Hello,

We make physiotherapy equipment and sell it from our catalogue to rehabilitation clinics and university gait labs. They keep asking for a powered hip exoskeleton for gait training: worn on the body, with one powered joint at each hip. It helps the thigh swing and carries no body weight to the floor. We expect to sell 120 a year.

Each hip needs 6.4 N m rated and 18 N m at peak, and 900 degrees a second unloaded at nominal battery voltage. The thigh must travel from 20 degrees behind the upright trunk to 90 degrees in front of it, so that a patient can sit down. It must also be free to move 30 degrees outward and 10 inward. With the power off, the patient must still be able to walk. One press of a button has to cut both drives, whatever the software is doing.

A charge should last two hours of walking, at about 45 W. Our clinics already own the charger: 25.2 V, 2 A, with an XT30 plug.

It should fit people 310 to 370 mm across the hips. Keep the whole thing under 4.5 kg. The unit on the back may stand no more than 95 mm off the wearer, because patients sit in chairs with it on. The hip units may be no more than 85 mm thick, so that the arms swing past them. Therapists will pull on it: allow for 100 N outward on a hip unit. It is used indoors, next to sweat.

We would like a works cost below 3,500 euros. We are a small machine shop with a sewing room. There is no money for moulds, and two fitters do all the assembly with hand tools and a small press.

Could you propose a design?

Kind regards

## Design

**What the thigh asks of the machine**

The peak of 18 N m is passed to the thigh at a cuff. With the cuff 270 mm below the hip axis, the force is 18 / 0.27 = 67 N. Whatever holds the drive must take the same torque back to the trunk. The second load case is the therapist's 100 N, pulling a hip unit outward.

**Decisions**

1. **Motors at the hips, battery on the back.** Motors on the back with cables to the hips would make the hip units thinner. On a pulley of 30 mm radius, though, 18 N m is 600 N of cable pull, and its friction would drag on an unpowered leg. So each hip gets its own drive in a pod, and a lumbar box holds battery and controller.

2. **A flat motor with one 8:1 planetary stage.** Direct drive would need 18 / 2.4 = 7.5 times the torque of a 72 x 10 mm stator. That is a 75 mm stack, which leaves no room in 85 mm for bearings and covers. A 50:1 reducer would allow a smaller motor, but rotor inertia is felt at the leg by the square of the ratio: 2,500 times instead of 64. The chosen motor gives 2.4 x 8 x 0.95 = 18.2 N m at peak and 0.85 x 8 x 0.95 = 6.5 N m rated. There is no brake.

3. **Small teeth, three planets.** Module 0.4 with 18, 54 and 126 teeth fits inside a 64 mm ring. Each sun mesh carries 2.4 / 3 / 0.0036 = 222 N. Over a 6 mm face, with a form factor of 0.3, that is about 310 MPa at the sun's tooth root, so sun and planets are case-hardened steel.

4. **One crossed roller bearing at the output.** The thigh link also tilts the output. A 40 x 51 x 5 mm crossed roller bearing takes tilt within 5 mm of width; a spaced pair of ball bearings would thicken the pod. Graded shims nip both its rings by 0.03 mm.

5. **A free hinge for sideways motion.** It sits 82 mm below the hip axis, outside the pod, and swings 90 degrees out and 35 in. A second motor would add mass that the brief has no use for. A wave washer damps it.

6. **Rubber at the ends of the stride.** The output arm meets flat buffers 38 mm from the axis, 2 degrees beyond the working range. At peak torque each takes 18 / 0.038 = 474 N, or 4.9 MPa averaged over its 16 x 6 mm section.

7. **A bent tube as frame on each side.** A bracket milled from the solid would waste most of a large block, and a jointed elbow adds fasteners. A flat oval tube, 25 x 14 x 1.5 mm in 6061-T6, carries the torque, hides the wires and slides to set the width. It bends round R35 towards the front and R65 down to the pod. The end straight is then 37.8 mm, for a 36 mm spigot; R75 would leave 33. At peak, with the thigh hanging, the tube sees 67 N x 373 mm = 25 N m. With the thigh about 53 degrees forward the lever grows to 442 mm, and the moment to 30 N m. With the wall thinned to 1.25 mm (about 436 mm³) that is at most 68 MPa in bending, against a yield of 240. The load returns with every stride, so fatigue at the bends and drilled holes still has to be worked out. In the clamp the same moment twists the tube, with 30 N m / 695 mm³ = 43 MPa of shear.

8. **The belt shares the reaction.** Each tube is held in a split clamp on a 6 mm aluminium plate in the box. Tubes alone would let the pods rock on soft tissue, so hook tape ties each pod to a flap of the belt. The flap lies about 150 mm from the belt's screws, so at peak it takes some 25 / 0.15 = 167 N with the thigh hanging, and up to 200 N with it forward. Each tube slides 40 mm.

9. **A thigh link that sweeps to the front.** An upper link of 7075 and a rolled lower link of 6061 lead to a printed shell with a padded wrap inside it. The cuff slides from 260 to 300 mm below the hip and tilts 15 degrees each way.

10. **Covers without moulds.** At 120 a year and with no mould budget, the covers are printed in PA12 powder and painted. The arm leaves the pod through a slot 7.8 mm wide, too narrow for a finger.

11. **Six cells, and a stop that needs no software.** The 25.2 V charger fixes six lithium cells in series. Six 21700 cells hold 95 Wh. Two switches in series feed the drives, and both are held on by a current through the power and stop buttons. A press or a broken wire opens them, and they stay open until the power has been switched off and on.

12. **Wires inside the tubes.** Two power wires and one signal cable run through each tube to a driver board on the motor's back. They are tied at the back plate and at the tube's inner end, and roll in a loop between as the width is set. No wire crosses the hip joint.

**How the pieces are made**

- Box, pods and thigh shells: printed PA12 with walls of 2 to 2.5 mm; brass inserts in the box and pod shells take the screws that close them.
- Hip housings, stator carriers, output arms, clamps, sliders and upper links: milled aluminium. The housing's seats are bored in one set-up, so gears and bearings share an axis.
- Planet carriers and rotor hubs: turned, then milled.
- Sun and planets: hobbed and case-hardened. Ring: turned from tempered steel and broached, with no heat treatment afterwards to distort it.
- Hip tubes: bent soft, then hardened, then drilled, so that the holes stay round.
- Tubes, output arms, sliders and all links are anodised last, with their fits and tapped holes masked.
- Back plate, retainers, gear shields, thrust washers and buffers: cut from sheet. Lower links are cut and rolled.
- Belt, harness and wraps: foam between cloth, cut and sewn in-house.
- Bought: motors, bearings, battery, buttons, connectors, buckles, magnets and fasteners.

**Order of assembly and service**

1. Bond bearings and stator to the stator carrier; fit the rotor with its sun gear.
2. Put output bearing, shim, retainer and ring gear into the housing, then carrier, planets and pins. Grease, bond in the gear shield, and close with the motor.
3. Plug on the driver board. Fit the buffers, and screw on the arm with its hinge.
4. Thread the wires through the tube; pin and screw the tube to its spigot.
5. Close the pod with shell and back. Button and output sensor plug in through the open frame, and the panel snaps on last.
6. Fit the main board in the box, then plate and clamps over it; slide in the tubes and fit their stop pins, connect and tie the wires, strap in the battery, and close.
7. Screw on belt and harness, then lower links and cuffs.

For service, the pod panel lifts at a notch, which gives access to both plugs before the back comes off.

**Check against the brief**

- Peak torque, 18 N m: 18.2 by calculation, if the gears pass on 95%; to be tested. Each driver draws at most 10 A. At 300 degrees a second and 21.6 V, 99 W at the motor's shaft and 107 W of winding loss need 9.5 A, so peak torque fades not far above that speed, and sooner on a low battery.
- Rated torque, 6.4 N m: 6.5 by calculation. The winding loses about 14 W in a closed pod, and a thermistor throttles it if held long. The winding's temperature at that loss has to be worked out, and the duration tested; if it is too short, the pod must shed more heat.
- Speed, 900 degrees a second: about 910 by calculation at 21.6 V, before friction and losses in the driver; to be tested. At 18 V, near the end of a charge, it is about 760.
- Hip travel: met, 25 degrees back for the 20 asked and 105 forward for the 90.
- Sideways travel: missed at the thigh, though the hinge itself turns 35 in and 90 out. The hinge lies 82 mm below the hip joint and about 90 outside it, so with the thigh 30 degrees out the link leans about 45, and the cuff would creep some 50 mm along the thigh; fit and comfort to be tested. The thigh's middle line would also pass 90 x cos 30° - 82 x sin 30° = 37 mm from the hinge, which is less than half a thigh's width, so arm and pod stand in its way. The pod must therefore swing out too, on a second hinge above the hip, between tube and pod, and the slider must run loose along the lower link. Both travels and the wires' way past the new hinge have to be worked out, and it adds some mass.
- Walking with the power off: to be tested.
- Stop: met by the circuit; to be proved on each unit.
- Two hours: 95 / 45 = 2.1 h; to be tested, with little reserve for an ageing pack. Two hours take 90 Wh, so a pack that has lost little more than 5% falls short: it needs cells of higher capacity, to be chosen before release.
- Charger: met; six cells at 4.2 V make its 25.2 V, and the box has an XT30 socket for its 2 A.
- Hip width: met at the hips, 302 to 382 mm inside the flaps against 310 to 370, but missed at the thighs of many of the widest people, as the lower link shows below. It is set with the device off the wearer, because the clamp screws lie behind the lumbar pad.
- Mass under 4.5 kg: budget 3.3 kg. The detailed pieces may bring it to about 3.8; to be weighed.
- Back unit: met, 83 mm off the wearer, where 95 are allowed.
- Hip unit: met, 74 mm with its hook tape, under the limit of 85.
- 100 N outward: 138 mm of reach gives 13.8 N m flatwise (42 MPa) and 103 mm of drop gives 10.3 N m on edge (24 MPa), so at most 66 MPa in the tube's straight part. Inside the forward bend, where the section distorts, peak stress is estimated at 130 MPa; to be tested.
- Sweat: covers are painted and hinge pins stainless. Sweat would pit bare aluminium and rust plain steel, so tubes, arms, links, sliders and belt sleeves are anodised, and the belt's screws, the screws in the backs of box and pods, and the washers, shims and set screws on the legs are stainless; to be tested.
- Assembly: joints are screwed, pressed, bonded, soldered or snapped, which suits hand tools and a small press; the two fitters' hours at 120 a year aren't worked out yet.
- Works cost: not costed, so 3,500 euros isn't shown; prices and hours must be added up before release. Printed covers, one gear stage, and arms and clamps shared by both sides serve it.

Another limit remains: the lower link clears thighs only up to about 540 mm girth. Many people 370 mm across the hips have thicker ones, so the link needs a wider sweep, and the wrap perhaps more length, both to be worked out from measured thighs; the link will then stand out farther.

The model that follows doesn't yet have the freer pod and cuff or the wider link. They hold up its release, because without them it won't suit all the patients you describe.

design.py (build123d, millimetres) builds the pieces and their assembly, and ends with product, the parts list, where each made piece names the folder of its shop programs. Its other words: bodies: what moves as one, the first standing still; joins: how the copies of a body hold; joints: a tree, each at 0 in the pose drawn; stops: copies that meet at the end of a range; couples: gears, screws, belts and cables; cables: drawn only; order: each copy with the way it comes from, and how far; show: about six seconds of the product at work; stands: false if it is held, hung or bolted down; mounted: what a wall, door or bench holds; bends: pressed aside as the other moves; yearly: how many are made in a year; spec: the ratings, loads, sizes and flows of such a product; drives: what moves each axis; tools: tool points with their payload. Part 1 of 4:

FILE: design.py
"""Powered hip exoskeleton: lumbar box, two hip tubes, two geared hip drives, hinged thigh links, belt and harness."""

from functools import cache
from math import acos, atan, atan2, ceil, copysign, cos, degrees, hypot, pi, radians, sin, tan

from build123d import *


# ---------------------------------------------------------------- skeleton
SIDES = {"right": 1, "left": -1}
HIP_Z, FLANGE_X, POD_PITCH = 347, 176, 9             # hip axis, output flange, forward lean of the pods
BOX_Y, TUBE_Z = -120, HIP_Z + 103                    # seam of the box, height of the tubes
HINGE_DROP, CUFF_DROP = 82, 270                      # below the hip axis
FLEXION = {1: 0, -1: -9}
ABDUCTION = {1: 1.5, -1: 3}
CUFF_TILT = {1: 8, -1: 10}
THIGH_RANGE, THIGH_LEAD = (-25, 105), 7              # the thigh against the upright trunk; the cuff holds it this far ahead of the link
HIP_RANGE, STOP_MARGIN = [a - THIGH_LEAD + POD_PITCH for a in THIGH_RANGE], 2   # the link against its pod; the buffers stand this far beyond
HINGE_IN, HINGE_OUT, TILT_LIMIT = 35, 90, 15         # the hinge swings farther than a leg does
WIDTH_TRAVEL, CUFF_UP, CUFF_DOWN = 40, 10, 30

# ---------------------------------------------------------------- fits
WALL, GLUE, PRESS, SLIP, LEAD_IN = 2, 0.1, 0.02, 0.04, 0.4
SEAT_FIT, JOURNAL_FIT, BONDED = 0.01, 0.005, 0.03    # seats of bearings and dowels, k5 journals, seats that take retaining compound
CLEAR = {2: 2.2, 2.2: 2.4, 3: 3.4, 4: 4.5, 5: 5.5}           # clearance holes
TAP_DRILL = {3: 2.5, 4: 3.3, 5: 4.2}
PITCH = {3: 0.5, 4: 0.7, 5: 0.8}
INSERT_D, INSERT_L, POST_D, PILOT_D = 4, 4, 8, 1.7   # M3 brass inserts; pilot of a 2.2 screw
SMALL_INSERT_D, SMALL_INSERT_L = 3, 3                # M2

# ---------------------------------------------------------------- lumbar box (X right, Y up from the tubes, Z rearward from the seam)
# An outline is: half width at the top and at the bottom, lower edge, upper edge, corner, arch of the upper edge, hump.
BOX_CROWN = (420, 1200, 0.055, 7)                    # radius across, radius upright, lean, height of its centre
BOX_ROWS = [                                         # outline, depth, share of the crown, slope of the wall
    ((127, 105, -66, 86, 22, 1, 0), 0, 0, 5),
    ((124, 103, -66, 86, 22, 1, 0), 17, 0.2, 12),
    ((118, 99, -65, 85, 22, 2, 0), 33, 0.5, 25),
    ((108, 93, -60, 78, 20, 3, 0), 45, 0.85, 45),
    ((95, 84, -49, 59, 17, 4, 0), 49, 1, 70)]
BOX_FRAME_W, BOX_PANEL_DEPTH = 11, 54
BASE_DEPTH, BASE_TAPER = 11, 4
BOX_SCREWS = [(s * x, y) for x, y in ((111, 69), (90, -53), (30, 78)) for s in (1, -1)]
HOOKS_X, BOX_HOOK = 36, (12, 15, 1.6, 0.8)           # the rear panel snaps into its frame: a hook's width, length, thickness and barb
NIB_W, LIP_W, NIB_REACH = 5, 36, 1.5                 # two nibs on the panel's upper edge, and a thumb lip on its lower one
STRIP_W, STRIP_L, STRIP_MID, STRIP_T = 18, 88, 16, 6
STRIP_X, STRIP_DEPTH, STRIP_SWEEP, STRIP_LEAN = 114.5, 20, 20, 7.5   # outer face at the tube, its angles in plan and upright
TUBE_ROOM, TONGUE_TOP = 0.5, 13                      # the shell is notched for the tubes, and tongues on the base fill the notches
VENT_D, VENT_PITCH, VENT_ROWS, VENT_FROM = 1.8, 4.5, 8, 20
SOCKET_AT, SOCKET_W, SOCKET_H, SOCKET_L = (110.5, -22, 6), 5.2, 10.2, 12   # XT30 socket
BEZEL_W, BEZEL_H, BEZEL_R, BEZEL_Y, BEZEL_PROUD = 20, 58, 5, 7, 1.2
WINDOW_W, WINDOW_H, WINDOW_T, WINDOW_Y = 12, 39, 1.5, 4
BARS, BAR_PITCH, BAR_W, BAR_T, BAR_L = 5, 6.5, 8, 2, 5
LIGHT_W, LIGHT_H, LIGHT_Z, LIGHT_SCREW = 18, 58, -6, 24    # light board
PLATE_Z, PLATE_T, PLATE_SPAN = 2, 6, (-28, 17)       # back plate; lower and upper edge between the clamps
PLATE_SCREWS = [(-83, 33), (83, 33)]
PLATE_WINDOW, PLATE_WINDOW_X = (12, 20, 5), 82       # under each saddle, which bridges it
BELT_SCREWS = [(s * x, y) for x, y in ((83, 47), (80, -38)) for s in (1, -1)]
CLAMP_X, CLAMP_L, CLAMP_H, CLAMP_GAP = 80, 24, 44, 1     # its screws are drawn to 1 N m
TROUGH_R, CAP_T = 8, 11.5                            # a trough's arcs bear on the tube's corners at 45 degrees, and clear its flats
CLAMP_SCREWS = [(x, y) for x in (-6.5, 6.5) for y in (-17, 17)]
STOP_PIN_D, STOP_PIN_L, STOP_PIN_X = 3, 22, 26       # it stands proud of the tube, for pliers
GUIDE_W, GUIDE_T = 18, 4                             # the saddle's tail guides the tube, and its slot stops that pin
BATTERY, BATTERY_Y = (144, 43, 40), 49               # 6 x 21700
BATTERY_PLAY, CUSHION, SQUEEZE = 0.6, (14, 24, 2), 0.6   # a side; foam under each strap
BATTERY_STRAP_X, STRAP_EAR, STRAP_W, STRAP_T = 52, 6.5, 14, 2.4
MAIN_W, MAIN_H, MAIN_Y, MAIN_Z, BOARD_T = 124, 50, -31, -4.5, 1.6          # main board
MAIN_SCREWS = [(x, -21) for x in (-58, 0, 58)] + [(x, -1) for x in (-37, 37)]   # all clear of the back plate
CLINCH_D = 6.35                                      # M5 self-clinching nuts
SPEAKER, SPEAKER_Y = (13, 25, 4), 37
RADIO, RADIO_AT, RADIO_JACK = (18, 19.2, 3.2), (-51, 4), (-6, -7.1, 2.6)   # module on the main board, and its antenna's plug
ANTENNA, ANTENNA_AT, FIN_T = (30, 6, 0.3), (-64, -60, 22), 1.4             # on a fin of the base, 15 or more from all metal
TIE, TIE_W, TIE_T, TIE_HEAD = (6.2, 5), 2.5, 1, 4    # cable ties: the room inside one as drawn tight, its band and its head
MOUNT, MOUNT_BRIDGE, MOUNT_AT = (12.5, 12.5, 1), 1.2, (38, -21.5)          # each loom is tied to the plate, and rolls in a loop from there to its tube

# ---------------------------------------------------------------- hip tube
TUBE_H, TUBE_W, TUBE_WALL, TUBE_R = 25, 14, 1.5, 6
TUBE_DEPTH, TUBE_START = 18, 22                      # behind the seam; inner end
TUBE_BEND_1, TUBE_BEND_2, TUBE_DIP = 35, 65, 50      # a knee wide enough to bend on edge, and a first bend that leaves the bender's clamp a straight between them
TUBE_OFFSET, TUBE_END = 23, 47                       # the last straight passes above the hip axis and ends short of it
GUARD_WALL, GUARD_REACH, GUARD_RIM = 1, 8, 1.5       # the loom's bush in the inner end
GUARD_TONGUE, GUARD_BED, GUARD_TIE = (2, 6.5), 8.5, 3.5   # its tongue's thickness and length; the loom is tied on this far from the axis and from the end
SPIGOT_L, SPIGOT_PLAY, SPIGOT_CHAMFER = 36, 0.3, 4   # the tube comes off it, and then passes the loom's plugs
SPIGOT_SCREWS, SPIGOT_SCREW_SIDE = (13, 30), 4.5     # they draw the tube's inner wall tight on the spigot
HEAD_ROOM = (8.4, 3.6)                               # notch in the pod's back for their heads: width and depth
TUBE_PIN_D, TUBE_PINS = 4, (5, 21)                   # spring pins through both walls and the spigot carry the hip's torque
GROOVE_W, GROOVE_DEEP, GROOVE_SIDE, GROOVE_RUN = 6, 6, -1.5, 9.5   # way of the loom along the spigot and past its root

# ---------------------------------------------------------------- hip pod (X forward, Y up, Z outward from the output flange)
POD_CROWN = (220, 500, 0.06, 0)
POD_ROWS = [
    ((57, 46, -53, 61, 19, 0, 14), 0.7, 0, 0),
    ((57, 46, -55, 61, 18, 0, 14), 18, 0.2, 0),
    ((55, 46, -56, 61, 17, 0, 12), 34, 0.6, 10),
    ((52, 44, -54, 55, 17, 2, 6), 45, 0.9, 38),
    ((46, 38, -44, 44, 15, 4, 1), 50, 1, 68)]
HUMP_FROM, HUMP_RUN = -13, 6
POD_FRAME_W, POD_PANEL_DEPTH = 9, 54.5
POD_HOOKS_Y, POD_HOOK, PRY_NOTCH = 20, (7, 7.4, 1, 0.5), (8, 4, 0.9)   # the panel snaps into its frame; a blade lifts it at a notch under its lower edge
POD_INNER, POD_EDGE = -17, 6                         # face toward the wearer and the radius of its edge
RIB_T, RIB_TOP, RIB_RING, RIBS = 2.4, -8.5, 45, 16   # inside that face
THRUST, THRUST_GAP = (48, 54, 1.5), 0.2              # washer through which the wearer's hip leans on the arm's hub
WIRE_WAY, WIRE_ROOF = 5, -10.5                       # the output sensor's wires pass under it
SLOT_REAR, SLOT_FRONT, SLOT_W = -25, 49, 7.8         # heights at which the arm's slot ends; all along it is too narrow for a finger
BUTTON_AT, BUTTON_D, BUTTON_SEAT, BUTTON_WALL = (10, 74.5, 17), 16, 19, 3   # hole for a 16 mm push button
SHELL_SCREWS = [(s * x, y) for x, y in ((45, 36), (33, -43)) for s in (1, -1)]
BACK_FACE_SCREWS, BACK_THREAD = [(-10, 35)], 7       # the back's other two screws are in the stop lugs
ANGLE_W, ANGLE_H, ANGLE_T, ANGLE_Z, ANGLE_SCREW = 26, 24, 1, -12, (9.5, -4)   # output sensor board

# ---------------------------------------------------------------- hip drive, all of it
MODULE, SUN_TEETH, PLANET_TEETH, PLANETS, BACKLASH = 0.4, 18, 54, 3, 0.06
RING_TEETH = SUN_TEETH + 2 * PLANET_TEETH
CASE_DEPTH = 0.2 * MODULE                            # of sun and planets: the teeth keep a tough core
RATIO = 1 + RING_TEETH / SUN_TEETH
ORBIT = MODULE * (SUN_TEETH + PLANET_TEETH) / 2
PLANET_ANGLES = [90 + 360 / PLANETS * k for k in range(PLANETS)]
OUT_BORE, OUT_D, OUT_B, OUT_Z = 40, 51, 5, 2         # crossed roller bearing CRBT405A
OUT_BEARING, OUT_SHOULDER, OUT_LIP, COLLAR_BORE = (OUT_BORE, OUT_D, OUT_B, 45.5), 43.5, 47, OUT_BORE + 0.2
SHIM_T, NIP = 0.15, 0.03                             # on each ring a graded shim stands this much proud of the seat
CARRIER_Z, SHIM_BORE = 8, OUT_BORE + 0.5             # the carrier seats on the arm, and its shoulder nips the inner ring; the screws are drawn to 2 N m
SEAL_BORE, SEAL_CORD, SEAL_GROOVE = 47.35, 1.78, (47.2, 51.4, 1)   # X-ring AS568-032 in the arm's face: the groove's diameters and depth
FACE_Z, GEAR_CASE_D, STEP_Z, FLOOR_Z, TAB_T = 0.6, 68, 13, 15, 3
RETAINER_T, RING_D, RING_B, RING_SCREW_R = 1, 64, 6.5, 29
RETAINER_Z = OUT_Z + OUT_B + SHIM_T - NIP
RING_Z = RETAINER_Z + RETAINER_T
SHIELD_T, SHIELD_BORE = 0.3, 8.6                     # it shuts the gear case, with 2 g of NLGI 2 grease, off from the motor
CUP_D, CUP_BORE, CUP_Z, EAR_R, EAR_D = 85, 81, 33, 45.5, 7
PLANET_Z, PLANET_B, PIN_D, PIN_HEAD, PIN_HEAD_T = 8.5, 6, 4, 8, 0.8
PLANET_BEARING, ROTOR_BEARING = (5, 16, 5, 8.5), (10, 19, 5, 12.9)   # 625 and 6800: bore, outside, width, inner ring
OUT_SCREW_R, OUT_SCREW_TURN, DOWEL_D, DOWEL_L, CARRIER_BORE = 15, 30, 3, 10, 18
DOWEL_PLAY = 0.03                                    # the dowels are pressed into the bare carrier, and the arm slips over them by hand
SUN_Z, SUN_B, SHANK_D, SHANK_L = 8.2, 7.5, 6, 9
KNURL_D, KNURL_L = 6.06, 5                           # the sun's knurl ends short of the rotor bearings
WEB_Z, HUB_T, HUB_SHOULDER, BEARING_Z = SUN_Z + SUN_B, 1.5, 12.5, 21
ROTOR_D, ROTOR_BORE, ROTOR_SPIGOT = 79, 75, 2
STATOR_D, STATOR_BORE, STACK_Z, STACK_T, SLOTS, POLES = 72, 50, 20, 10, 36, 42
COVER_T, COVER_BOSS, DRIVER_D, DRIVER_SCREW_R = 2, 3, 74, 32
DRIVER_SCREW_ANGLES = (20, 160, 225, 315)
DRIVER_Z = CUP_Z + COVER_T + COVER_BOSS
HEADER, HEADER_Y, HEADER_T = (16, 8, 3.2), -31, 2.2   # the motor's leads end in a pin header: its window in the cover, and its flange
MAGNET_D, MAGNET_T, HOLDER_T, HOLDER_SHANK = 6, 2.5, 4.5, 4
BUFFER_L, BUFFER_T, BUFFER_SEAT, BUFFER_LEVER = 16, 5, 2, 38   # the arm's edge meets each buffer flat, this far from the axis: 5 MPa at peak torque
LUG_T, LUG_LIP, LUG_SCREW = 12, 2, (24, -34)         # the buffers' lugs are one with the housing

# ---------------------------------------------------------------- sockets on the boards
# Each with its mated plug: width, length, height, and whether the wires leave upward or along +Y. No plug fits a socket that would harm it.
PLUGS = {"Battery plug": (15.5, 8.1, 24, True), "Power plug": (10.2, 5.2, 19, True), "Charge plug": (7.4, 5.8, 9.8, True), "Pair plug": (5.9, 4.5, 8, True),
         "Stop plug": (10.8, 4.2, 7.3, True), "Signal plug": (12, 4.2, 7.3, True), "Lamp plug": (13.2, 4.2, 7.3, True), "Speaker plug": (5.8, 4.2, 7.3, True),
         "Drive plug": (10.2, 21, 5.2, False), "Pod plug": (10.8, 7, 4.3, False), "Angle plug": (7, 7, 4.3, False), "Button plug": (5.8, 7, 4.3, False),
         "Sensor plug": (5, 5.5, 2.9, False), "Light plug": (8, 5.5, 2.9, False)}
MAIN_PLUGS = {"battery": ("Battery plug", 0, -12.5), "right": ("Power plug", 26, -14), "left": ("Power plug", -26, -14),
              "right signal": ("Stop plug", 26, -4), "left signal": ("Signal plug", -26, -4), "light": ("Lamp plug", -42, -13),
              "thermistor": ("Pair plug", 0, -3), "charge": ("Charge plug", 48, -13), "speaker": ("Speaker plug", 52, -3)}
DRIVER_PLUGS = {"supply": ("Drive plug", 0, 18.5), "loom": ("Pod plug", -14, 25), "sensor": ("Angle plug", 12, 25), "button": ("Button plug", 20, 24)}
# From pin 1, which lies toward +X. Both pods have the same boards, so their sockets are not mirrored. Grounds part the button's two cores in the loom.
PINS = {"supply": "GND VM", "loom": "BUTTON1 GND CANH CANL GND BUTTON2", "sensor": "+3V3 ANGLE GND", "button": "BUTTON1 BUTTON2"}
SENSOR_PLUG, LIGHT_PLUG, DRIVE_PINS_Y = (0, 8.5), (0, -16), 10
XT60_PITCH, XT30_PITCH, GH_PITCH, SH_PITCH = 7.2, 5, 1.25, 1
XT60_HOLE, XT30_HOLE = 4.5, 1.8
PHASE_PADS, PHASE_PIN, PHASE_HOLE = [(x, HEADER_Y + 1.8) for x in (-5.6, 0, 5.6)], 1.5, 2.5   # pin sockets: the driver board plugs on to the header as it is set down
HEAT_PADS, HEAT_PIN, HEAT_HOLE = [(x, HEADER_Y - 2.6) for x in (-2, 2)], 0.5, 1.15
PIN_SOCKET_L = 4

# ---------------------------------------------------------------- arm, links and cuff (X forward, Y up, Z outward, from the output flange)
ARM_T, ARM_W, ARM_HUB, ARM_HOLE_D, ARM_HOLE_DROP = 6, 28, 54, 10, 56
ARM_SLOT_W, ARM_SLOT = 12, (34, 41)
ARM_FLARE, ARM_CREASE = (49, 57), (66, 71)           # where it widens, and where it thickens to the knuckle, outside the pod
FORK_W, TONGUE_W, KNUCKLE_R, SHOULDER = 36, 15.8, 6, 6.5
HINGE_D, BUSH_D, BUSH_L, BUSH_FLANGE, BUSH_FLANGE_T = 6, 8, 10, 12, 1   # flanged bush 6 x 8 x 10; its bore is H8 once pressed in
PIN_SEAT, GRUB = HINGE_D - SLIP / 2, (3, 3)          # the pin is pushed into its seat by hand, and a set screw holds it
END_PLAY, PIN_THREAD, RELIEF_D = 0.2, 9, 3.2         # of the tongue between the flanges; the end screws seat on the pin, not on the fork
WAVE, WAVE_GAP, WAVE_SHIM = (6.4, 12, 0.5), 0.9, (6, 12, 0.5)   # a wave washer, 1.6 high when free, on the pin's front end damps the hinge
END_WASHER = (4.3, 12, 1)
FORK_DROP, FORK_FACET = 11, 7                        # below the hinge
EAR_FACETS = (75, 45, 0, -20)                        # the ways that the facets of an ear face, from upright toward the outside
BAR_WIDTH, BAR_THICK, BAR_STRAIGHT, BAR_SWEEP_R, BAR_SWEEP = 24, 6, 127, 27, 61
BAR_SLOT_W, BAR_SLOT, BAR_HOLE_D, BAR_HOLE_AT = 7, (113, 128), 10, 9
BAR_CHAMFER, DIMPLE_D, DIMPLE_DROP = 0.8, 3, 104     # round slot and hole; a dimple above the slot
TAB_FROM, TAB_R, TAB_ANGLE, TAB_L = 27, 15, 34, 36   # the link turns inward round the thigh
LAP_SCREWS = (12, 26)                                # along the tab; the lap's end stands proud of the link
LOWER_T, LOWER_W, LOWER_R, LOWER_SLOPE, LOWER_RUN = 5, 24, 44, 6, 72     # it laps outside, and sweeps round a thigh of 540 girth
LINK_PAD = (30, 20, 2)                               # foam on the tab's inner face
SLIDER_H, SLIDER_T, SLIDER_SCREW = 34, 8, 11
PAD_GAP, SHELL_R, SHELL_T, SHELL_H, SHELL_WING, SHELL_ARC = 6, 78, 2.5, 96, 70, 48
TILT_PLAY, TILT_WASHER, TILT_GAP = 0.3, (6.4, 12, 2), 1.6   # round pin and slider; rubber washers on the pin's ends, squeezed by a fifth, damp the tilt
WRAP_POST_PITCH, WRAP_POST_Z = 60, 24                # four binding posts hold the wrap: the angle between them, and their height
WRAP_POST_D, WRAP_POST_L, WRAP_POST_HEAD, WRAP_WELL = 5, 6, 12, 13   # they grip the facing, and their heads lie sunk in the padding

# ---------------------------------------------------------------- soft goods
FACING_T = 0.5                                       # cloth outside each padding carries the pull: loop cloth on the wraps, woven nylon on belt and harness
LINING_T = 0.3                                       # tricot on the wearer's side of each padding
BELT_T, HARNESS_T, WRAP_T = [FACING_T + foam + LINING_T for foam in (4, 3, 3)]
BINDING_T, EDGE_TAPE, WRAP_TAPE, WINDOW_TAPE = 0.5, 25, 20, 15   # tapes that are folded round the edges and sewn through all layers
HOOK_T, TRIM_T = 1.5, 1                              # hook or loop tape; sewn-on panels
WRAP_R, WRAP_H, WRAP_GIRTH = 61.5, 96, 560           # the wrap as wound on a thin thigh
WRAP_LEAVES, WRAP_STEP, WRAP_FLAT = 288, 150, 4      # where round the thigh its tail leaves, and where it steps inward, by a short straight, at each half turn
WRAP_TURN = {1: 0, -1: WRAP_POST_PITCH}              # both wraps are one pattern; the left is fixed by its next pair of holes
WRAP_TAIL, WRAP_TAIL_W, WRAP_LIFT, WRAP_DROOP = 164, 48, 60, 15
HOOK_TAPE_W, HOOK_TAPE_ROOT, HOOK_TAPE_END = 30, 35, 10   # hooks inside the tail; on the thickest thigh they still all lie on the wrap
BELT_TOP, BELT_H, BELT_R, BELT_DEPTH = HIP_Z + 182, 140, 68, 212
POD_TAPE, POD_TAPE_Y, POD_TAPE_HOLE = (80, 78, 10), 10, 8   # hooks on each pod's back hold it to loops on the belt's flap, at any width
STAY_TOP, STAY_FOOT, STAY_W, LOOPS_TOP = (76, 26), (26, 208), 20, 135   # a stay ties each flap into the belt: half widths and depths below the belt's top
BELT_FRONT_H, BELT_GAP, BELT_FLAP = 58, 240, 220
SEAM_REAR, SEAM_FORE, SEAM_W = 66, 48, 10            # the tape on each flap's seam
WAIST_TAIL, CHEST_TAIL, ANCHOR_L = 130, 60, 50       # the straps' loose ends and their stitching: the belt sets from 750 to 1100 girth
HAIRPIN_R, HAIRPIN_BACK, BAR_INSET = 2.25, 35, 11    # webbing turns round an adjuster's bar and comes back under its lip
PAD_W, PAD_H, PAD_T, PAD_Z, PAD_WELL = 204, 116, 8, HIP_Z + 105, 18   # lumbar pad; the belt's screws lie 4 deep in its wells
HARNESS_FROM, HARNESS_LEAN = HIP_Z + 164, 8
HARNESS_WINDOW, HARNESS_NECK = (58, 168), 230        # half width and height; height of the neckline
PATCH_W, PATCH_H, PATCH_FROM = 110, 23, 186          # sewn on between window and neckline
YOKE_SEAM = (3, 56)                                  # taped seams run on from the window's sides to the neckline
WEB_W, WEB_T, WAIST_WEB_W = 25, 1.5, 50
QUILT_L, QUILT_H, QUILT_Z = 92, 84, HIP_Z + 118      # stitched panel on each side of the belt
LOCK_X, LOCK_Z, CHEST_Z = 100, HIP_Z + 280, HIP_Z + 356   # ladder locks and chest strap
LOCK_L, LOCK_BARS, LOCK_LOOP = 27, 12, 44            # a loop round each lock's second bar is box-stitched on the shoulder strap
SIDE_FROM, SIDE_R, FOLD_R = 67, 45, 3                # a side strap's start on the belt
BUCKLE_UNDER, BUCKLE_OVER = 1, 7                     # buckles and locks, from the webbing's underside
TAIL_L, HEM_L, TAIL_LEAN, TAIL_SWING = 420, 16, 1, 3
SLEEVE_D, SLEEVE_L, SLEEVE_FLANGE, SLEEVE_HOLE = 8, 20, 15, 8.5    # the belt's screws clamp metal sleeves
STIFF_W, STIFF_H, STIFF_T, STIFF_Z = 190, 106, 1, HIP_Z + 107   # stiffener that spreads their pull
STIFF_WINDOW, STIFF_WINDOW_X = (44, 62, 10), 38
BELT_SEAT = SLEEVE_L - STIFF_T - BELT_T - BASE_DEPTH - PLATE_Z   # pads on the box stand higher than the binding


# ================================================================ features and surfaces
def polar(r, angle):
    return (r * cos(radians(angle)), r * sin(radians(angle)))


def boss(d, z0, z1, spots=((0, 0),), plane=Plane.XY, mode=Mode.ADD):
    """Round bosses from z0 to z1 on the piece in hand."""
    with Locations(*[plane * Pos(x, y, (z0 + z1) / 2) for x, y in spots]):
        Cylinder(d / 2, abs(z1 - z0), mode=mode)


def bore(d, z0, z1, spots=((0, 0),), plane=Plane.XY):
    boss(d, z0, z1, spots, plane, Mode.SUBTRACT)


def sink(d, z, way, deep=LEAD_IN, spots=((0, 0),), plane=Plane.XY):
    """A 90 degree lead-in or countersink at the mouth z of a hole d, which opens toward way."""
    with Locations(*[plane * Pos(x, y, z - way * deep / 2) * Rot(90 - 90 * way, 0, 0) for x, y in spots]):
        Cone(d / 2, d / 2 + deep, deep, mode=Mode.SUBTRACT)


def blind_thread(d, z, way, deep, spots=((0, 0),), plane=Plane.XY):
    """A tapped hole whose mouth at z opens toward way; it is drilled three pitches deeper."""
    bore(d, z, z - way * deep, spots, plane)
    bore(TAP_DRILL[d], z, z - way * (deep + 3 * PITCH[d]), spots, plane)


def turned(*profile):
    """A piece of revolution about Z, from its (diameter, z) corners."""
    with BuildPart() as p:
        with BuildSketch(Plane.XZ):
            with BuildLine():
                Polyline(*[(d / 2, z) for d, z in profile], close=True)
            make_face()
        revolve(axis=Axis.Z)
    return p.part


def rounded(*corners):
    """A flat face through corners (x, y) or (x, y, radius)."""
    points, edges, ends = [Vector(*c[:2]) for c in corners], [], []
    for k, (p, c) in enumerate(zip(points, corners)):
        a, b = (points[k - 1] - p).normalized(), (points[(k + 1) % len(points)] - p).normalized()
        r, half = (c[2] if len(c) > 2 else 0), acos(max(-1, min(1, a.dot(b)))) / 2
        ends.append((p + a * (r / tan(half)), p + (a + b).normalized() * (r / sin(half) - r), p + b * (r / tan(half))) if r else (p, None, p))
    for k, (a, m, b) in enumerate(ends):
        if (a - ends[k - 1][2]).length > 1e-6:
            edges.append(Edge.make_line(ends[k - 1][2], a))
        if m is not None:
            edges.append(Edge.make_three_point_arc(a, m, b))
    face = Face(Wire(edges))
    return face if face.normal_at().Z > 0 else -face


def both_halves(*corners):
    """The corners of the right half of an outline, and their mirror images."""
    return [*corners, *[(-c[0], *c[1:]) for c in reversed(corners) if c[0]]]


def prism(face, z0, z1, plane=Plane.XY):
    return Solid.extrude(plane * Pos(0, 0, z0) * face, plane.z_dir * (z1 - z0))


def oblong(w, h, r, x=0, y=0):
    return rounded(*[(x + a * w / 2, y + b * h / 2, r) for a, b in ((-1, -1), (1, -1), (1, 1), (-1, 1))])


def facing_axis(r, angle):
    """On a cylinder about Z: X round it, Y up, Z toward its axis."""
    return Plane(origin=polar(r, angle), x_dir=polar(1, angle - 90), z_dir=polar(-1, angle)).location


def other_hand(part):
    with BuildPart() as p:
        add(part.mirror(Plane.YZ))
    return p.part


def crown_at(crown, x, y):
    across, upright, lean, middle = crown
    return lean * (y - middle) - x * x / (2 * across) - (y - middle) ** 2 / (2 * upright)


def inset(outline, by, hump=None):
    top, bottom, low, high, corner, arch, own = outline
    return (top - by, bottom - by, low + by, high - by, max(corner - 0.8 * by, 3), arch, own if hump is None else hump)


def loop(outline, depth, crown=None, share=1, shift=0):
    """A rounded trapezium at a depth, bowed to a crown; with a hump its upper edge steps up toward the front."""
    top, bottom, low, high, corner, arch, hump = outline
    corners = [(-bottom, low, corner), (bottom, low, corner), (top + (top - bottom) * hump / (high - low), high + hump, corner + hump / 2)]
    if hump:
        corners += [(HUMP_FROM + shift + HUMP_RUN / 3, high + hump, 2), (HUMP_FROM + shift - HUMP_RUN / 3, high, 1.5)]
    corners += [(-top, high, corner)]
    points, runs = [Vector(*c[:2]) for c in corners], []
    for k, (p, c) in enumerate(zip(points, corners)):
        a, b = [p + (q - p).normalized() * c[2] for q in (points[k - 1], points[(k + 1) % len(points)])]
        controls = (a, a + (p - a) * 0.56, b + (p - b) * 0.56, b)
        runs.append([sum((q * w for q, w in zip(controls, ((1 - t) ** 3, 3 * t * (1 - t) ** 2, 3 * t * t * (1 - t), t ** 3))), Vector()) for t in (0, 0.25, 0.5, 0.75, 1)])
    edges = []
    for k, run in enumerate(runs):
        for flat in ([runs[k - 1][-1] + (run[0] - runs[k - 1][-1]) * (i / 4) for i in range(5)], run):
            bowed = [(p.X, p.Y + arch * (1 - (p.X / top) ** 2) * (p.Y - low) / (high - low)) for p in flat]
            edges.append(Edge.make_spline([Vector(x, y, depth + (share * crown_at(crown, x, y) if crown else 0)) for x, y in bowed], parameters=[0, 1, 2, 3, 4]))
    return Wire(edges)


def skin(*bands):
    """A solid whose faces are lofts through lists of loops, and flat ends where a list has one loop."""
    faces = [f for b in bands for f in (Shell.make_loft(b, ruled=len(b) == 2).faces() if len(b) > 1 else [Face(b[0])])]
    return Solid(Shell(faces))


def wall_loops(rows, crown, wall):
    """The loops of a shell's outer face (wall 0) or of a face that far inside it."""
    return [loop(inset(o, wall * cos(radians(slope))), depth - wall * sin(radians(slope)), crown, share, wall) for o, depth, share, slope in rows]


def open_shell(rows, crown, frame_w):
    """A crowned shell with a ledge round its open face, and the room inside it up to the middle of its wall."""
    outer, middle, inner = [wall_loops(rows, crown, w) for w in (0, WALL / 2, WALL)]
    face, depth = rows[-1][:2]
    mouth = [loop(inset(face, frame_w - 1, face[6] and 0.1), depth - w, crown) for w in (0, WALL / 2, WALL)]
    middle[0], inner[0] = [loop(inset(rows[0][0], w), rows[0][1], shift=w) for w in (WALL / 2, WALL)]
    lid = loop(inset(face, frame_w - 1, face[6] and 0.1), depth + 20)
    shell = skin(outer, [outer[-1], mouth[0]], [mouth[0], mouth[2]], [mouth[2], inner[-1]], inner, [inner[0], outer[0]])
    return shell, skin([middle[0]], middle, [middle[-1], mouth[1]], [mouth[1], lid], [lid])


def trim_frame(rows, crown, frame_w, panel_depth):
    """The silver frame: it lies on a shell's ledge, is located in its mouth, and has a rebate for the panel."""
    face, depth = rows[-1][:2]
    seat, rebate = depth + GLUE, panel_depth - WALL - GLUE
    at = lambda by, z: loop(inset(face, by, 0), z, crown)
    bead = [at(0, seat + 0.9), at(0.2 * frame_w, seat + 2.8), at(0.5 * frame_w, panel_depth - 0.6), at(0.8 * frame_w, panel_depth - 0.6), at(frame_w, panel_depth - 1.2)]
    steps = [bead[-1], at(frame_w, rebate), at(frame_w + 3, rebate), at(frame_w + 3, rebate - 1.3), at(frame_w + 1, rebate - 1.3),
             at(frame_w + 1, seat - 1.5), at(frame_w - 0.6, seat - 1.5), at(frame_w - 0.6, seat), at(0, seat), bead[0]]
    return skin(bead, *[[a, b] for a, b in zip(steps, steps[1:])])


def crowned_plate(face, crown, reach, z0, z1):
    """A flat face, bowed to a crown; reach: how far it extends from the crown's centre at most."""
    grid = [[Vector(i * reach, j * reach + crown[3], z0 + crown[2] * j * reach - reach ** 2 * ((2 * i * i - 1) / crown[0] + (2 * j * j - 1) / crown[1]) / 2)
             for j in (-1, 0, 1)] for i in (-1, 0, 1)]
    return Solid.extrude(Face.make_bezier_surface(grid), (0, 0, z1 - z0)) & prism(face, 0, z1 + 20)


def crowned_panel(rows, crown, frame_w, panel_depth, nibs=()):
    outline = inset(rows[-1][0], frame_w + 0.4, 0)
    with BuildSketch() as s:
        add([Face(loop(outline, 0)), *nibs])
    return crowned_plate(s.sketch.face(), crown, outline[0] + 10, panel_depth - WALL, panel_depth)


def snap_hook(plane, w, length, t, barb):
    """Under a panel; X points to its ledge. It tapers, leads in at 25 degrees and lets go at 45."""
    face, crest = -GLUE, -length - GLUE - barb
    tip = crest - 0.3 - (barb + GLUE) / tan(radians(25))
    add(prism(rounded((face - t, 1), (face, 1), (face, -length), (barb, crest), (barb, crest - 0.3), (face, tip), (face - 0.8 * t, tip), (face - 0.8 * t, -length), (face - t, 0)), -w / 2, w / 2, plane))


def snap_ledge(plane, w, length, *_):
    """On a frame."""
    add(prism(rounded((0, -0.9), (WALL, -0.9), (WALL, -length), (0, -length)), -w / 2 - 1, w / 2 + 1, plane))


def bend(x, y, toward, radius, angle):
    """A rolled bend of a flat piece: where it starts, the way it runs, its middle radius and its angle; it rolls up toward +Z, or down if that is negative."""
    return (Vector(x, y), Vector(*polar(1, toward)), copysign(radius, angle), angle)


def run_of(b):
    return b[2] * radians(b[3])


def folding(flat, bends):
    """The move that takes the flat point to where it lies once the bends are rolled."""
    move = Location()
    for start, way, radius, angle in bends:
        run = min((flat - start).dot(way), radius * radians(angle))
        if run > 1e-9:
            centre = start + Vector(0, 0, radius)
            move = move * Pos(centre) * Location(Vector(), way.cross(Vector(0, 0, 1)), degrees(run / radius)) * Pos(-centre - way * run)
    return move


def rolled(flat, bends, z0, z1):
    """The layer from z0 to z1 of a flat face, rolled up; z is 0 on the middle plane of the piece that the bends belong to."""
    zones, faces = list(flat.faces()), []
    for start, way, radius, angle in bends:
        steps = ceil(abs(angle) / 95)
        for k in range(steps + 1):
            knife = Plane(origin=start + way * (radius * radians(angle) * k / steps), z_dir=way)
            zones = [f for z in zones for half in z.split(knife, keep=Keep.BOTH) if half for f in (half if isinstance(half, list) else half.faces())]
    for zone in zones:
        inside = zone.bounding_box().center() if zone.is_inside(zone.bounding_box().center()) else zone.center()
        within = [b for b in bends if 0 < (inside - b[0]).dot(b[1]) < run_of(b)]
        if not within:
            faces.append(folding(inside, bends) * Pos(0, 0, z0) * zone)
            continue
        start, way, radius, angle = within[0]
        runs = [(v.center() - start).dot(way) for v in zone.vertices()]
        frame = Plane(origin=start + way * ((min(runs) + max(runs)) / 2), x_dir=way, z_dir=(0, 0, 1))
        local, r, sense = frame.to_local_coords(zone), radius - z0, copysign(1, radius)
        seen = lambda p: Vector(r * sin(p.X / radius), p.Y, z0 - 5 * sense)
        curve = lambda e: (Edge.make_line(seen(e @ 0), seen(e @ 1)) if e.geom_type == GeomType.LINE and abs((e % 0).X * (e % 0).Y) < 1e-7
                           else Edge.make_spline([seen(e @ (i / 8)) for i in range(9)], parameters=list(range(9))))
        shadow = Face(*[[Wire([curve(e) for e in w.edges()]) for w in ws] if k else Wire([curve(e) for e in ws.edges()]) for k, ws in enumerate((local.outer_wire(), local.inner_wires()))])
        drum = Face.extrude(Edge.make_circle(abs(r), Plane(origin=(0, -2000, radius), x_dir=(0, 0, sense), z_dir=(0, 1, 0)), 110, 250), (0, 4000, 0))
        patch = drum & Solid.extrude(shadow, (0, 0, r + 5 * sense))
        faces += [folding(frame.origin + frame.y_dir * frame.to_local_coords(inside).Y, bends) * frame.location * f for f in patch.faces()]
    sheet = Shell(faces)
    corner = flat.vertices().sort_by_distance(Vector()).first.center()
    up = Plane(folding(corner, bends) * Pos(corner) * Pos(0, 0, z0))
    return Solid.thicken(sheet, (z1 - z0) * (1 if sheet.faces().sort_by_distance(up.origin).first.normal_at(up.origin).dot(up.z_dir) > 0 else -1))


def binding(flat, rim, bends, t, tape):
    """Tape, folded round one rim of a rolled panel t thick."""
    leg, stations = (tape - t) / 2, []
    for edge in rim.order_edges():
        count = max(4, ceil(edge.length / 5))
        inward = lambda u: Vector(0, 0, 1).cross(edge % u)
        way = 1 if flat.is_inside(edge @ 0.5 + inward(0.5)) else -1
        stations.append([(edge @ (i / count), inward(i / count) * way) for i in range(count + 1)])
    frames = {d: [[folding(p + n * d, bends) * Pos(p + n * d) for p, n in run] for run in stations] for d in (-BINDING_T, 0, leg / 2, leg)}
    at = cache(lambda d, z: Wire([Edge.make_spline([(f * Pos(0, 0, z)).position for f in run], parameters=list(range(len(run)))) for run in frames[d]]))
    bands = [[at(leg, way * t / 2), at(leg, way * (t / 2 + BINDING_T))] for way in (1, -1)]
    for fold, z in ((0, t / 2), (-BINDING_T, t / 2 + BINDING_T)):
        bands += [[at(fold, z), at(fold, -z)], *[[at(d, way * z) for d in (fold, leg / 2, leg)] for way in (1, -1)]]
    with BuildPart() as p:
        add(skin(*bands))
    return p.part


def gear_face(teeth, tip, root, thin):
    """Involute teeth, 20 degrees, one of them on +X; tip and root in modules from the pitch circle; thin: taken off each tooth."""
    pitch = MODULE * teeth / 2
    base, r0, r2 = pitch * cos(radians(20)), pitch - root * MODULE, pitch + tip * MODULE
    involute = lambda r: tan(acos(min(base / r, 1))) - acos(min(base / r, 1))
    half = lambda r: degrees((pi * MODULE / 2 - thin) / (2 * pitch) + involute(pitch) - involute(r))
    r1, edges = max(r0, base), []
    for k in range(teeth):
        at = lambda r, way, k=k: polar(r, 360 * k / teeth + way * half(r))
        edges += [Edge.make_three_point_arc(*[at(r, way) for r in (r1, (r1 + r2) / 2, r2)]) for way in (-1, 1)]
        edges += [Edge.make_line(at(r0, way), at(r1, way)) for way in (-1, 1) if r1 > r0]
        edges += [Edge.make_line(at(r2, -1), at(r2, 1)), Edge.make_line(at(r0, 1), at(r0, -1, k + 1))]
    face = Face(Wire(edges))
    return face if face.normal_at().Z > 0 else -face


# ================================================================ lumbar box
BOX = Plane.XZ.offset(-BOX_Y).location * Pos(0, TUBE_Z, 0)
BASE_FLOOR = WALL - BASE_DEPTH
LIGHT = Pos(0, BEZEL_Y, BOX_PANEL_DEPTH + crown_at(BOX_CROWN, 0, BEZEL_Y)) * Rot(degrees(atan(BOX_CROWN[2])), 0, 0)
BAR_YS = [WINDOW_Y + (k - (BARS - 1) / 2) * BAR_PITCH for k in range(BARS)]
STRAP_SCREWS = [(s * BATTERY_STRAP_X, BATTERY_Y + t * (BATTERY[1] / 2 + STRAP_EAR)) for s in (1, -1) for t in (1, -1)]
STRAP_Z = BASE_FLOOR + 8


def strip_plane(side):
    """The outer face of a side strip: X across it, Y up along it, Z out of the box."""
    out = Vector(side * cos(radians(STRIP_SWEEP)), -tan(radians(STRIP_LEAN)), sin(radians(STRIP_SWEEP))).normalized()
    return Plane(origin=(side * STRIP_X, 0, STRIP_DEPTH), x_dir=Vector(0, 1, 0).cross(out), z_dir=out)


def tube_section(more=0):
    """The tube's outside, its height along X."""
    return oblong(TUBE_H + 2 * more, TUBE_W + 2 * more, TUBE_R + more)


def tube_way(opened=0):
    """The room round both tubes; opened: how far it runs on toward the wearer."""
    section = oblong(TUBE_H + 2 * TUBE_ROOM, TUBE_W + 2 * TUBE_ROOM + opened, TUBE_R + TUBE_ROOM, 0, -opened / 2)
    return prism(section, -150, 150, Plane.YZ.shift_origin((0, 0, TUBE_DEPTH)))


@cache
def box_skin():
    return open_shell(BOX_ROWS, BOX_CROWN, BOX_FRAME_W)


@cache
def make_box_shell():
    """It lifts off rearward with the tubes in place."""
    shell, room = box_skin()
    socket = Plane.YZ.shift_origin((0, *SOCKET_AT[1:]))
    with BuildPart() as inside:
        boss(POST_D, 0, 60, BOX_SCREWS)
        for side in SIDES.values():
            add(prism(oblong(STRIP_W + 4, STRIP_L + 4, STRIP_W / 2 + 2, 0, STRIP_MID), -STRIP_T - 1.5, 3, strip_plane(side)))
        add(prism(oblong(SOCKET_H + 4, SOCKET_W + 2.6, 1), SOCKET_AT[0] - SOCKET_L + 3, SOCKET_AT[0] + 5, socket))
        add(room, mode=Mode.INTERSECT)
    with BuildPart() as p:
        add(shell)
        add(inside.part)
        bore(INSERT_D, 0, INSERT_L, BOX_SCREWS)
        bore(CLEAR[3], 0, 2 * INSERT_L, BOX_SCREWS)
        for side in SIDES.values():
            add(prism(oblong(STRIP_W + 0.4, STRIP_L + 0.4, STRIP_W / 2 + 0.2, 0, STRIP_MID), -STRIP_T - GLUE, 5, strip_plane(side)), mode=Mode.SUBTRACT)
            add(prism(oblong(STRIP_W - 4, STRIP_L - 8, STRIP_W / 2 - 2, 0, STRIP_MID), -10, 0, strip_plane(side)), mode=Mode.SUBTRACT)
        add(tube_way(2 * TUBE_DEPTH), mode=Mode.SUBTRACT)
        add(prism(oblong(SOCKET_H + 2 * GLUE, SOCKET_W + 2 * GLUE, 1), SOCKET_AT[0] - SOCKET_L, SOCKET_AT[0] + 5, socket), mode=Mode.SUBTRACT)
    return p.part


def hook_planes():
    """At the inner edge of the frame's rebate: X away from the panel's middle, Y rearward, Z along the edge."""
    top, _, low, high, _, arch, _ = inset(BOX_ROWS[-1][0], BOX_FRAME_W + 3)
    edges = ((high + arch * (1 - (HOOKS_X / top) ** 2) - 0.4, 1), (low + 0.1, -1))
    return [Plane(origin=(x, y, BOX_PANEL_DEPTH - WALL + crown_at(BOX_CROWN, x, y)), x_dir=(0, way, 0), z_dir=(way, 0, 0)) for x in (HOOKS_X, -HOOKS_X) for y, way in edges]


def panel_nibs(more=0):
    top, _, low, high, _, arch, _ = inset(BOX_ROWS[-1][0], BOX_FRAME_W)
    nib = lambda w, slope: rounded(*both_halves((w / 2 + more + slope * (NIB_REACH + 2), -2), (w / 2 + more, NIB_REACH + more, slope)))
    return [*[Pos(x, high + arch * (1 - (x / top) ** 2)) * nib(NIB_W, 0.5) for x in (HOOKS_X, -HOOKS_X)], Pos(0, low) * Rot(0, 0, 180) * nib(LIP_W, 4)]


@cache
def make_box_frame():
    with BuildPart() as p:
        add(trim_frame(BOX_ROWS, BOX_CROWN, BOX_FRAME_W, BOX_PANEL_DEPTH))
        for plane in hook_planes():
            snap_ledge(plane, *BOX_HOOK)
        for notch in panel_nibs(0.4):
            add(crowned_plate(notch, BOX_CROWN, BOX_ROWS[-1][0][0], BOX_PANEL_DEPTH - WALL - 2 * GLUE, BOX_PANEL_DEPTH), mode=Mode.SUBTRACT)
    return p.part


@cache
def make_box_panel():
    with BuildPart() as p:
        add(crowned_panel(BOX_ROWS, BOX_CROWN, BOX_FRAME_W, BOX_PANEL_DEPTH, panel_nibs()))
        for plane in hook_planes():
            snap_hook(plane, *BOX_HOOK)
        add(prism(oblong(BEZEL_W + 2 * GLUE, BEZEL_H + 2 * GLUE, BEZEL_R + GLUE), -8, 4, Plane(LIGHT)), mode=Mode.SUBTRACT)
    return p.part


def tray(rim, z_rim, z_floor, taper, edge):
    """A flat-bottomed cover whose lip enters the shell that it closes."""
    at = lambda by, z: loop(inset(rim, by, 0), z)
    arc = lambda by, z, r: [at(by + r * (1 - sin(a)), z + r * (1 - cos(a))) for a in (0, pi / 6, pi / 3, pi / 2)]
    outer, inner = arc(taper, z_floor, edge), arc(taper + WALL, z_floor + WALL, edge - WALL)
    steps = [outer[-1], at(0, z_rim), at(WALL + 0.4, z_rim), at(WALL + 0.8, z_rim + 2), at(WALL + 1.8, z_rim + 2), at(WALL + 1.8, z_rim - 1.5), at(WALL + 0.2 * taper, z_rim - 3), inner[-1]]
    return skin([outer[0]], outer, *[[a, b] for a, b in zip(steps, steps[1:])], inner, [inner[0]])

@cache
def make_box_base():
    """The side toward the wearer, with the seats of belt, plate, battery, main board and antenna."""
    clamp_screws = [(s * CLAMP_X + x, y) for s in (1, -1) for x, y in CLAMP_SCREWS]
    board_screws = [(x, MAIN_Y + y) for x, y in MAIN_SCREWS]
    (fin_x, fin_y, fin_z), (fin_w, fin_h, _) = ANTENNA_AT, ANTENNA
    with BuildPart() as tongues:
        add(box_skin()[0])
        add(prism(oblong(300, TUBE_H + 0.4, 0), -1, TONGUE_TOP), mode=Mode.INTERSECT)
        add(tube_way(), mode=Mode.SUBTRACT)
    with BuildPart() as p:
        add(tray(BOX_ROWS[0][0], 0, -BASE_DEPTH, BASE_TAPER / 2, BASE_TAPER))
        add(tongues.part)
        boss(POST_D + 2, BASE_FLOOR - 1, 0, BOX_SCREWS)
        boss(13, BASE_FLOOR - 1, PLATE_Z, BELT_SCREWS)
        boss(SLEEVE_FLANGE, -BASE_DEPTH - BELT_SEAT, BASE_FLOOR - 1, BELT_SCREWS)
        add(prism(oblong(fin_w + 1, FIN_T, 0, fin_x, fin_y - FIN_T / 2), BASE_FLOOR - 1, fin_z + fin_h / 2 + 0.5))
        for x in (fin_x - fin_w / 3, fin_x + fin_w / 3):
            add(prism(rounded((fin_y, BASE_FLOOR - 1), (fin_y + 3, BASE_FLOOR - 1), (fin_y, fin_z - fin_h)), x - FIN_T / 2, x + FIN_T / 2, Plane.YZ))
        boss(POST_D, BASE_FLOOR - 1, PLATE_Z, PLATE_SCREWS)
        boss(6, BASE_FLOOR - 1, MAIN_Z, board_screws)
        boss(6, BASE_FLOOR - 1, STRAP_Z, STRAP_SCREWS)
        with BuildSketch(Plane.XY.offset(BASE_FLOOR)):
            with Locations((0, BATTERY_Y)):
                Rectangle(BATTERY[0] + 2 * BATTERY_PLAY + 3, BATTERY[1] + 2 * BATTERY_PLAY + 3)
                Rectangle(BATTERY[0] + 2 * BATTERY_PLAY, BATTERY[1] + 2 * BATTERY_PLAY, mode=Mode.SUBTRACT)
        extrude(amount=STRAP_Z - BASE_FLOOR)
        add(prism(oblong(30, SOCKET_H + 5, 1, *SOCKET_AT[:2]), 0, 3), mode=Mode.SUBTRACT)
        bore(CLEAR[3], -BASE_DEPTH, 2, BOX_SCREWS)
        bore(6.4, -BASE_DEPTH, -2.5, BOX_SCREWS)
        bore(SLEEVE_HOLE, -BASE_DEPTH - BELT_SEAT, PLATE_Z, BELT_SCREWS)
        bore(INSERT_D, PLATE_Z - INSERT_L, PLATE_Z, PLATE_SCREWS)
        bore(CLEAR[3], PLATE_Z - 2 * INSERT_L, PLATE_Z, PLATE_SCREWS)
        bore(6, -BASE_DEPTH, BASE_FLOOR, clamp_screws)     # key holes for setting the width
        bore(PILOT_D, BASE_FLOOR - 1.2, MAIN_Z, board_screws)
        bore(PILOT_D, BASE_FLOOR, STRAP_Z, STRAP_SCREWS)
    return p.part


@cache
def make_battery_strap():
    """Holds the pack in its cradle."""
    half, top = BATTERY[1] / 2 + BATTERY_PLAY, BASE_FLOOR + BATTERY[2] + CUSHION[2] - SQUEEZE
    with BuildPart() as p:
        with BuildSketch(Plane.YZ):
            add(rounded(*both_halves((half + STRAP_EAR + 2.5, STRAP_Z), (half + STRAP_EAR + 2.5, STRAP_Z + STRAP_T),
                                     (half + STRAP_T, STRAP_Z + STRAP_T, 1), (half + STRAP_T, top + STRAP_T, 4))))
            add(rounded(*both_halves((half, STRAP_Z - 1), (half, top, 1.5))), mode=Mode.SUBTRACT)
        extrude(amount=STRAP_W / 2, both=True)
        bore(CLEAR[2.2], STRAP_Z, STRAP_Z + STRAP_T, [(0, y - BATTERY_Y) for x, y in STRAP_SCREWS[:2]])
    return p.part


@cache
def make_side_strip_right():
    with BuildPart() as p:
        with BuildSketch():
            with Locations((0, STRIP_MID)):
                SlotOverall(STRIP_L, STRIP_W, rotation=90)
        extrude(amount=-STRIP_T)
        fillet(p.edges().group_by(Axis.Z)[-1], 1.5)
        bore(VENT_D, -STRIP_T, 0, [(i * VENT_PITCH, VENT_FROM + j * VENT_PITCH) for i in (-1, 0, 1) for j in range(VENT_ROWS)])
        add(strip_plane(1).location.inverse() * tube_way(2 * TUBE_DEPTH), mode=Mode.SUBTRACT)
    return p.part


@cache
def make_side_strip_left():
    return other_hand(make_side_strip_right())


@cache
def make_light_bezel():
    screws = [(0, WINDOW_Y / 2 + s * LIGHT_SCREW) for s in (1, -1)]
    with BuildPart() as p:
        add(prism(oblong(BEZEL_W, BEZEL_H, BEZEL_R), -WALL - 0.8, BEZEL_PROUD))
        fillet(p.edges().group_by(Axis.Z)[-1], 0.8)
        add(prism(oblong(BEZEL_W + 4, BEZEL_H + 4, BEZEL_R + 2), -WALL - 2, -WALL - 0.8))
        boss(5.5, LIGHT_Z, -WALL - 1, screws)
        add(prism(oblong(WINDOW_W + 0.3, WINDOW_H + 0.3, 2.6, 0, WINDOW_Y), BEZEL_PROUD - WINDOW_T - 0.3 - GLUE, 3), mode=Mode.SUBTRACT)
        add(prism(oblong(BAR_W + 1, WINDOW_H - 5, 1, 0, WINDOW_Y), LIGHT_Z, 3), mode=Mode.SUBTRACT)
        bore(PILOT_D, LIGHT_Z, -0.3, screws)
    return p.part


def window_flat():
    return Face(oblong(WINDOW_W, WINDOW_H, 2.5, 0, WINDOW_Y).outer_wire(), [oblong(BAR_W + 2 * GLUE, BAR_T + 2 * GLUE, 0, 0, y).outer_wire() for y in BAR_YS])


@cache
def make_light_window():
    with BuildPart() as p:
        extrude(window_flat(), WINDOW_T, (0, 0, 1))
    return p.part


@cache
def make_light_pipe():
    with BuildPart() as p:
        extrude(oblong(BAR_W, BAR_L, 0.3), BAR_T, (0, 0, 1))
    return p.part


@cache
def make_back_plate():
    """Carries both hips' reactions from clamp to clamp and to the belt. Every stride twists its span, which therefore has no hole or notch."""
    (ux, uy), (lx, ly), (low, high) = BELT_SCREWS[0], BELT_SCREWS[2], PLATE_SPAN
    with BuildPart() as p:
        with BuildSketch():
            add(rounded(*both_halves((lx - 24, low, 30), (lx - 4, ly - 8, 8), (lx + 8, ly - 8, 7), (ux + 11, -CLAMP_H / 2, 20),
                                     (ux + 11, uy + 9, 8), (ux - 9, uy + 9, 8), (ux - 9, high, 14))))
            add([oblong(*PLATE_WINDOW, s * PLATE_WINDOW_X) for s in (1, -1)], mode=Mode.SUBTRACT)
        extrude(amount=PLATE_T)
        bore(CLEAR[4], 0, PLATE_T, [(s * CLAMP_X + x, y) for s in (1, -1) for x, y in CLAMP_SCREWS])
        bore(CLEAR[3], 0, PLATE_T, PLATE_SCREWS)
        bore(CLINCH_D, 0, PLATE_T, BELT_SCREWS)
    return p.part


CLAMP_T = TUBE_DEPTH - PLATE_Z - PLATE_T             # from the saddle's back to the tube's axis
TROUGH_LANE, TROUGH_SUNK = [size / 2 - TUBE_R - (TROUGH_R - TUBE_R) * cos(radians(45)) for size in (TUBE_H, TUBE_W)]   # the arcs' centres, from that axis
WIDTH_SLOT = [(STOP_PIN_X + out - CLAMP_X, 0) for out in (0.5, WIDTH_TRAVEL - 0.5)]


def clamp_half(t, hole, tail=False):
    (near, _), (far, _) = WIDTH_SLOT
    with BuildPart() as p:
        extrude(oblong(CLAMP_L, CLAMP_H, 4), t - CLAMP_GAP / 2, (0, 0, 1))
        if tail:
            extrude(Rot(0, 0, -90) * rounded(*both_halves((GUIDE_W / 2, near - 6, 4), (GUIDE_W / 2, -CLAMP_L / 2, 6.5), (GUIDE_W / 2 + 8, -CLAMP_L / 2), (GUIDE_W / 2 + 8, 0))), GUIDE_T, (0, 0, 1))
            with BuildSketch():
                SlotCenterPoint(((near + far) / 2, 0), (far, 0), STOP_PIN_D + 1)
            extrude(amount=t, mode=Mode.SUBTRACT)
        with BuildSketch(Plane.YZ):
            with Locations((0, t - TROUGH_SUNK)):
                SlotCenterToCenter(2 * TROUGH_LANE, 2 * TROUGH_R)
        extrude(amount=CLAMP_X, both=True, mode=Mode.SUBTRACT)
        bore(hole, 0, t, CLAMP_SCREWS)
    return p.part


@cache
def make_clamp_saddle():
    return clamp_half(CLAMP_T, CLEAR[4], tail=True)


@cache
def make_clamp_cap():
    """Tapped M4."""
    return clamp_half(CAP_T, 4)


def board(face, t, *holes):
    """holes: each a diameter and its spots."""
    with BuildPart() as p:
        extrude(face, t, (0, 0, 1))
        for d, spots in holes:
            bore(d, 0, t, spots)
    return p.part


LIGHT_SCREWS = [(0, s * LIGHT_SCREW) for s in (1, -1)]


@cache
def make_main_board():
    poles = lambda plug, pitch: [(x + s * pitch / 2, y) for kind, x, y in MAIN_PLUGS.values() if kind == plug for s in (1, -1)]
    return board(oblong(MAIN_W, MAIN_H, 3), BOARD_T, (2.7, MAIN_SCREWS), (XT60_HOLE, poles("Battery plug", XT60_PITCH)), (XT30_HOLE, poles("Power plug", XT30_PITCH)))


@cache
def make_light_board():
    return board(oblong(LIGHT_W, LIGHT_H, 3), BOARD_T, (2.7, LIGHT_SCREWS))


# ================================================================ hip tube (built in the robot's frame)
DIP = Vector(0, *polar(1, -TUBE_DIP))                # the last straight, heading for the pod
TUBE_X = FLANGE_X + FACE_Z + TUBE_W / 2 - TUBE_WALL
TUBE_Y = BOX_Y - TUBE_DEPTH
TUBE_TIP = Vector(TUBE_X, 0, HIP_Z) + Vector(0, *polar(TUBE_OFFSET, 90 - TUBE_DIP)) - DIP * TUBE_END
TUBE_KNEE = TUBE_TIP - DIP * ((TUBE_Z - TUBE_TIP.Z) / sin(radians(TUBE_DIP)))


def tube_path():
    corner, reach = Vector(TUBE_X, TUBE_Y, TUBE_Z), TUBE_BEND_2 * tan(radians(TUBE_DIP / 2))
    stations = [Vector(TUBE_START, TUBE_Y, TUBE_Z), corner - Vector(TUBE_BEND_1, 0, 0), corner + Vector(0, TUBE_BEND_1, 0), TUBE_KNEE - Vector(0, reach, 0), TUBE_KNEE + DIP * reach, TUBE_TIP]
    with BuildLine() as path:
        Line(*stations[0:2])
        TangentArc(*stations[1:3], tangent=(1, 0, 0))
        Line(*stations[2:4])
        TangentArc(*stations[3:5], tangent=(0, 1, 0))
        Line(*stations[4:6])
    return path.wire()


def tube_holes(stations=SPIGOT_SCREWS):
    """Where screws or pins pass through the tube's inner wall into the spigot."""
    return [TUBE_TIP - DIP * s + Vector(-TUBE_W / 2, *polar(SPIGOT_SCREW_SIDE, 90 - TUBE_DIP)) for s in stations]


@cache
def make_hip_tube_right():
    with BuildPart() as p:
        with BuildSketch(Plane(origin=(TUBE_START, TUBE_Y, TUBE_Z), x_dir=(0, 0, 1), z_dir=(1, 0, 0))):
            add(tube_section())
            add(tube_section(-TUBE_WALL), mode=Mode.SUBTRACT)
        sweep(path=tube_path())
        bore(CLEAR[4], FLANGE_X - 5, TUBE_X, [(h.Y, h.Z) for h in tube_holes()], Plane.YZ)
        bore(TUBE_PIN_D, TUBE_X - TUBE_W, TUBE_X + TUBE_W, [(h.Y, h.Z) for h in tube_holes(TUBE_PINS)], Plane.YZ)
        bore(STOP_PIN_D, -TUBE_Y - TUBE_W, -TUBE_Y + TUBE_W, [(STOP_PIN_X, TUBE_Z)], Plane.XZ)
    return p.part


@cache
def make_hip_tube_left():
    return other_hand(make_hip_tube_right())


@cache
def make_loom_bush():
    """Keeps the wires off the tube's sawn edge and takes their pull. The width pin holds it, and its rim is small enough to pass the clamp."""
    t, length = GUARD_TONGUE
    with BuildPart() as p:
        extrude(tube_section(-0.2), GUARD_RIM, (0, 0, 1))
        extrude(tube_section(-TUBE_WALL - 2 * GLUE), GUARD_REACH, (0, 0, -1))
        add(prism(tube_section(-TUBE_WALL - 2 * GLUE - GUARD_WALL), -GUARD_REACH, GUARD_RIM), mode=Mode.SUBTRACT)
        fillet(p.faces().sort_by(Axis.Z).last.inner_wires()[0].edges(), GUARD_WALL)
        add(prism(oblong(t, TIE[1], 0.5, -GUARD_BED - t / 2), 0, length))
        add(prism(oblong(t, TIE[1] - 1, 0.5, -GUARD_BED - t), length - GUARD_RIM, length))   # the tie can't slip over this knob
        bore(CLEAR[STOP_PIN_D], -TUBE_W, TUBE_W, [(0, TUBE_START - STOP_PIN_X)], Plane.XZ)
    return p.part


# ================================================================ hip pod
SPIGOT_H, SPIGOT_W = TUBE_H - 2 * TUBE_WALL - SPIGOT_PLAY, TUBE_W - 2 * TUBE_WALL - SPIGOT_PLAY
SPIGOT_TURN = 180 - TUBE_DIP + POD_PITCH
SPIGOT = Rot(0, 0, SPIGOT_TURN) * Pos(TUBE_END, -TUBE_OFFSET, 0)   # X up the tube from its end, Y toward the hip axis
SPIGOT_HOLES, SPIGOT_PINS = [[tuple((SPIGOT * Pos(s, -SPIGOT_SCREW_SIDE)).position)[:2] for s in stations] for stations in (SPIGOT_SCREWS, TUBE_PINS)]
EARS = [polar(EAR_R, degrees(atan2(y, x))) for x, y in SHELL_SCREWS]
RING_SCREWS = [polar(RING_SCREW_R, 45 + 90 * k) for k in range(4)]
DRIVER_SCREWS = [polar(DRIVER_SCREW_R, a) for a in DRIVER_SCREW_ANGLES]
PLANET_SPOTS = [polar(ORBIT, a) for a in PLANET_ANGLES]
OUT_SCREWS = [polar(OUT_SCREW_R, a + s * OUT_SCREW_TURN) for a in PLANET_ANGLES for s in (1, -1)]
DOWELS = [polar(OUT_SCREW_R, a + 60) for a in (PLANET_ANGLES[0], PLANET_ANGLES[2])]
ANGLE_SCREWS = [(s * ANGLE_SCREW[0], ANGLE_SCREW[1]) for s in (1, -1)]
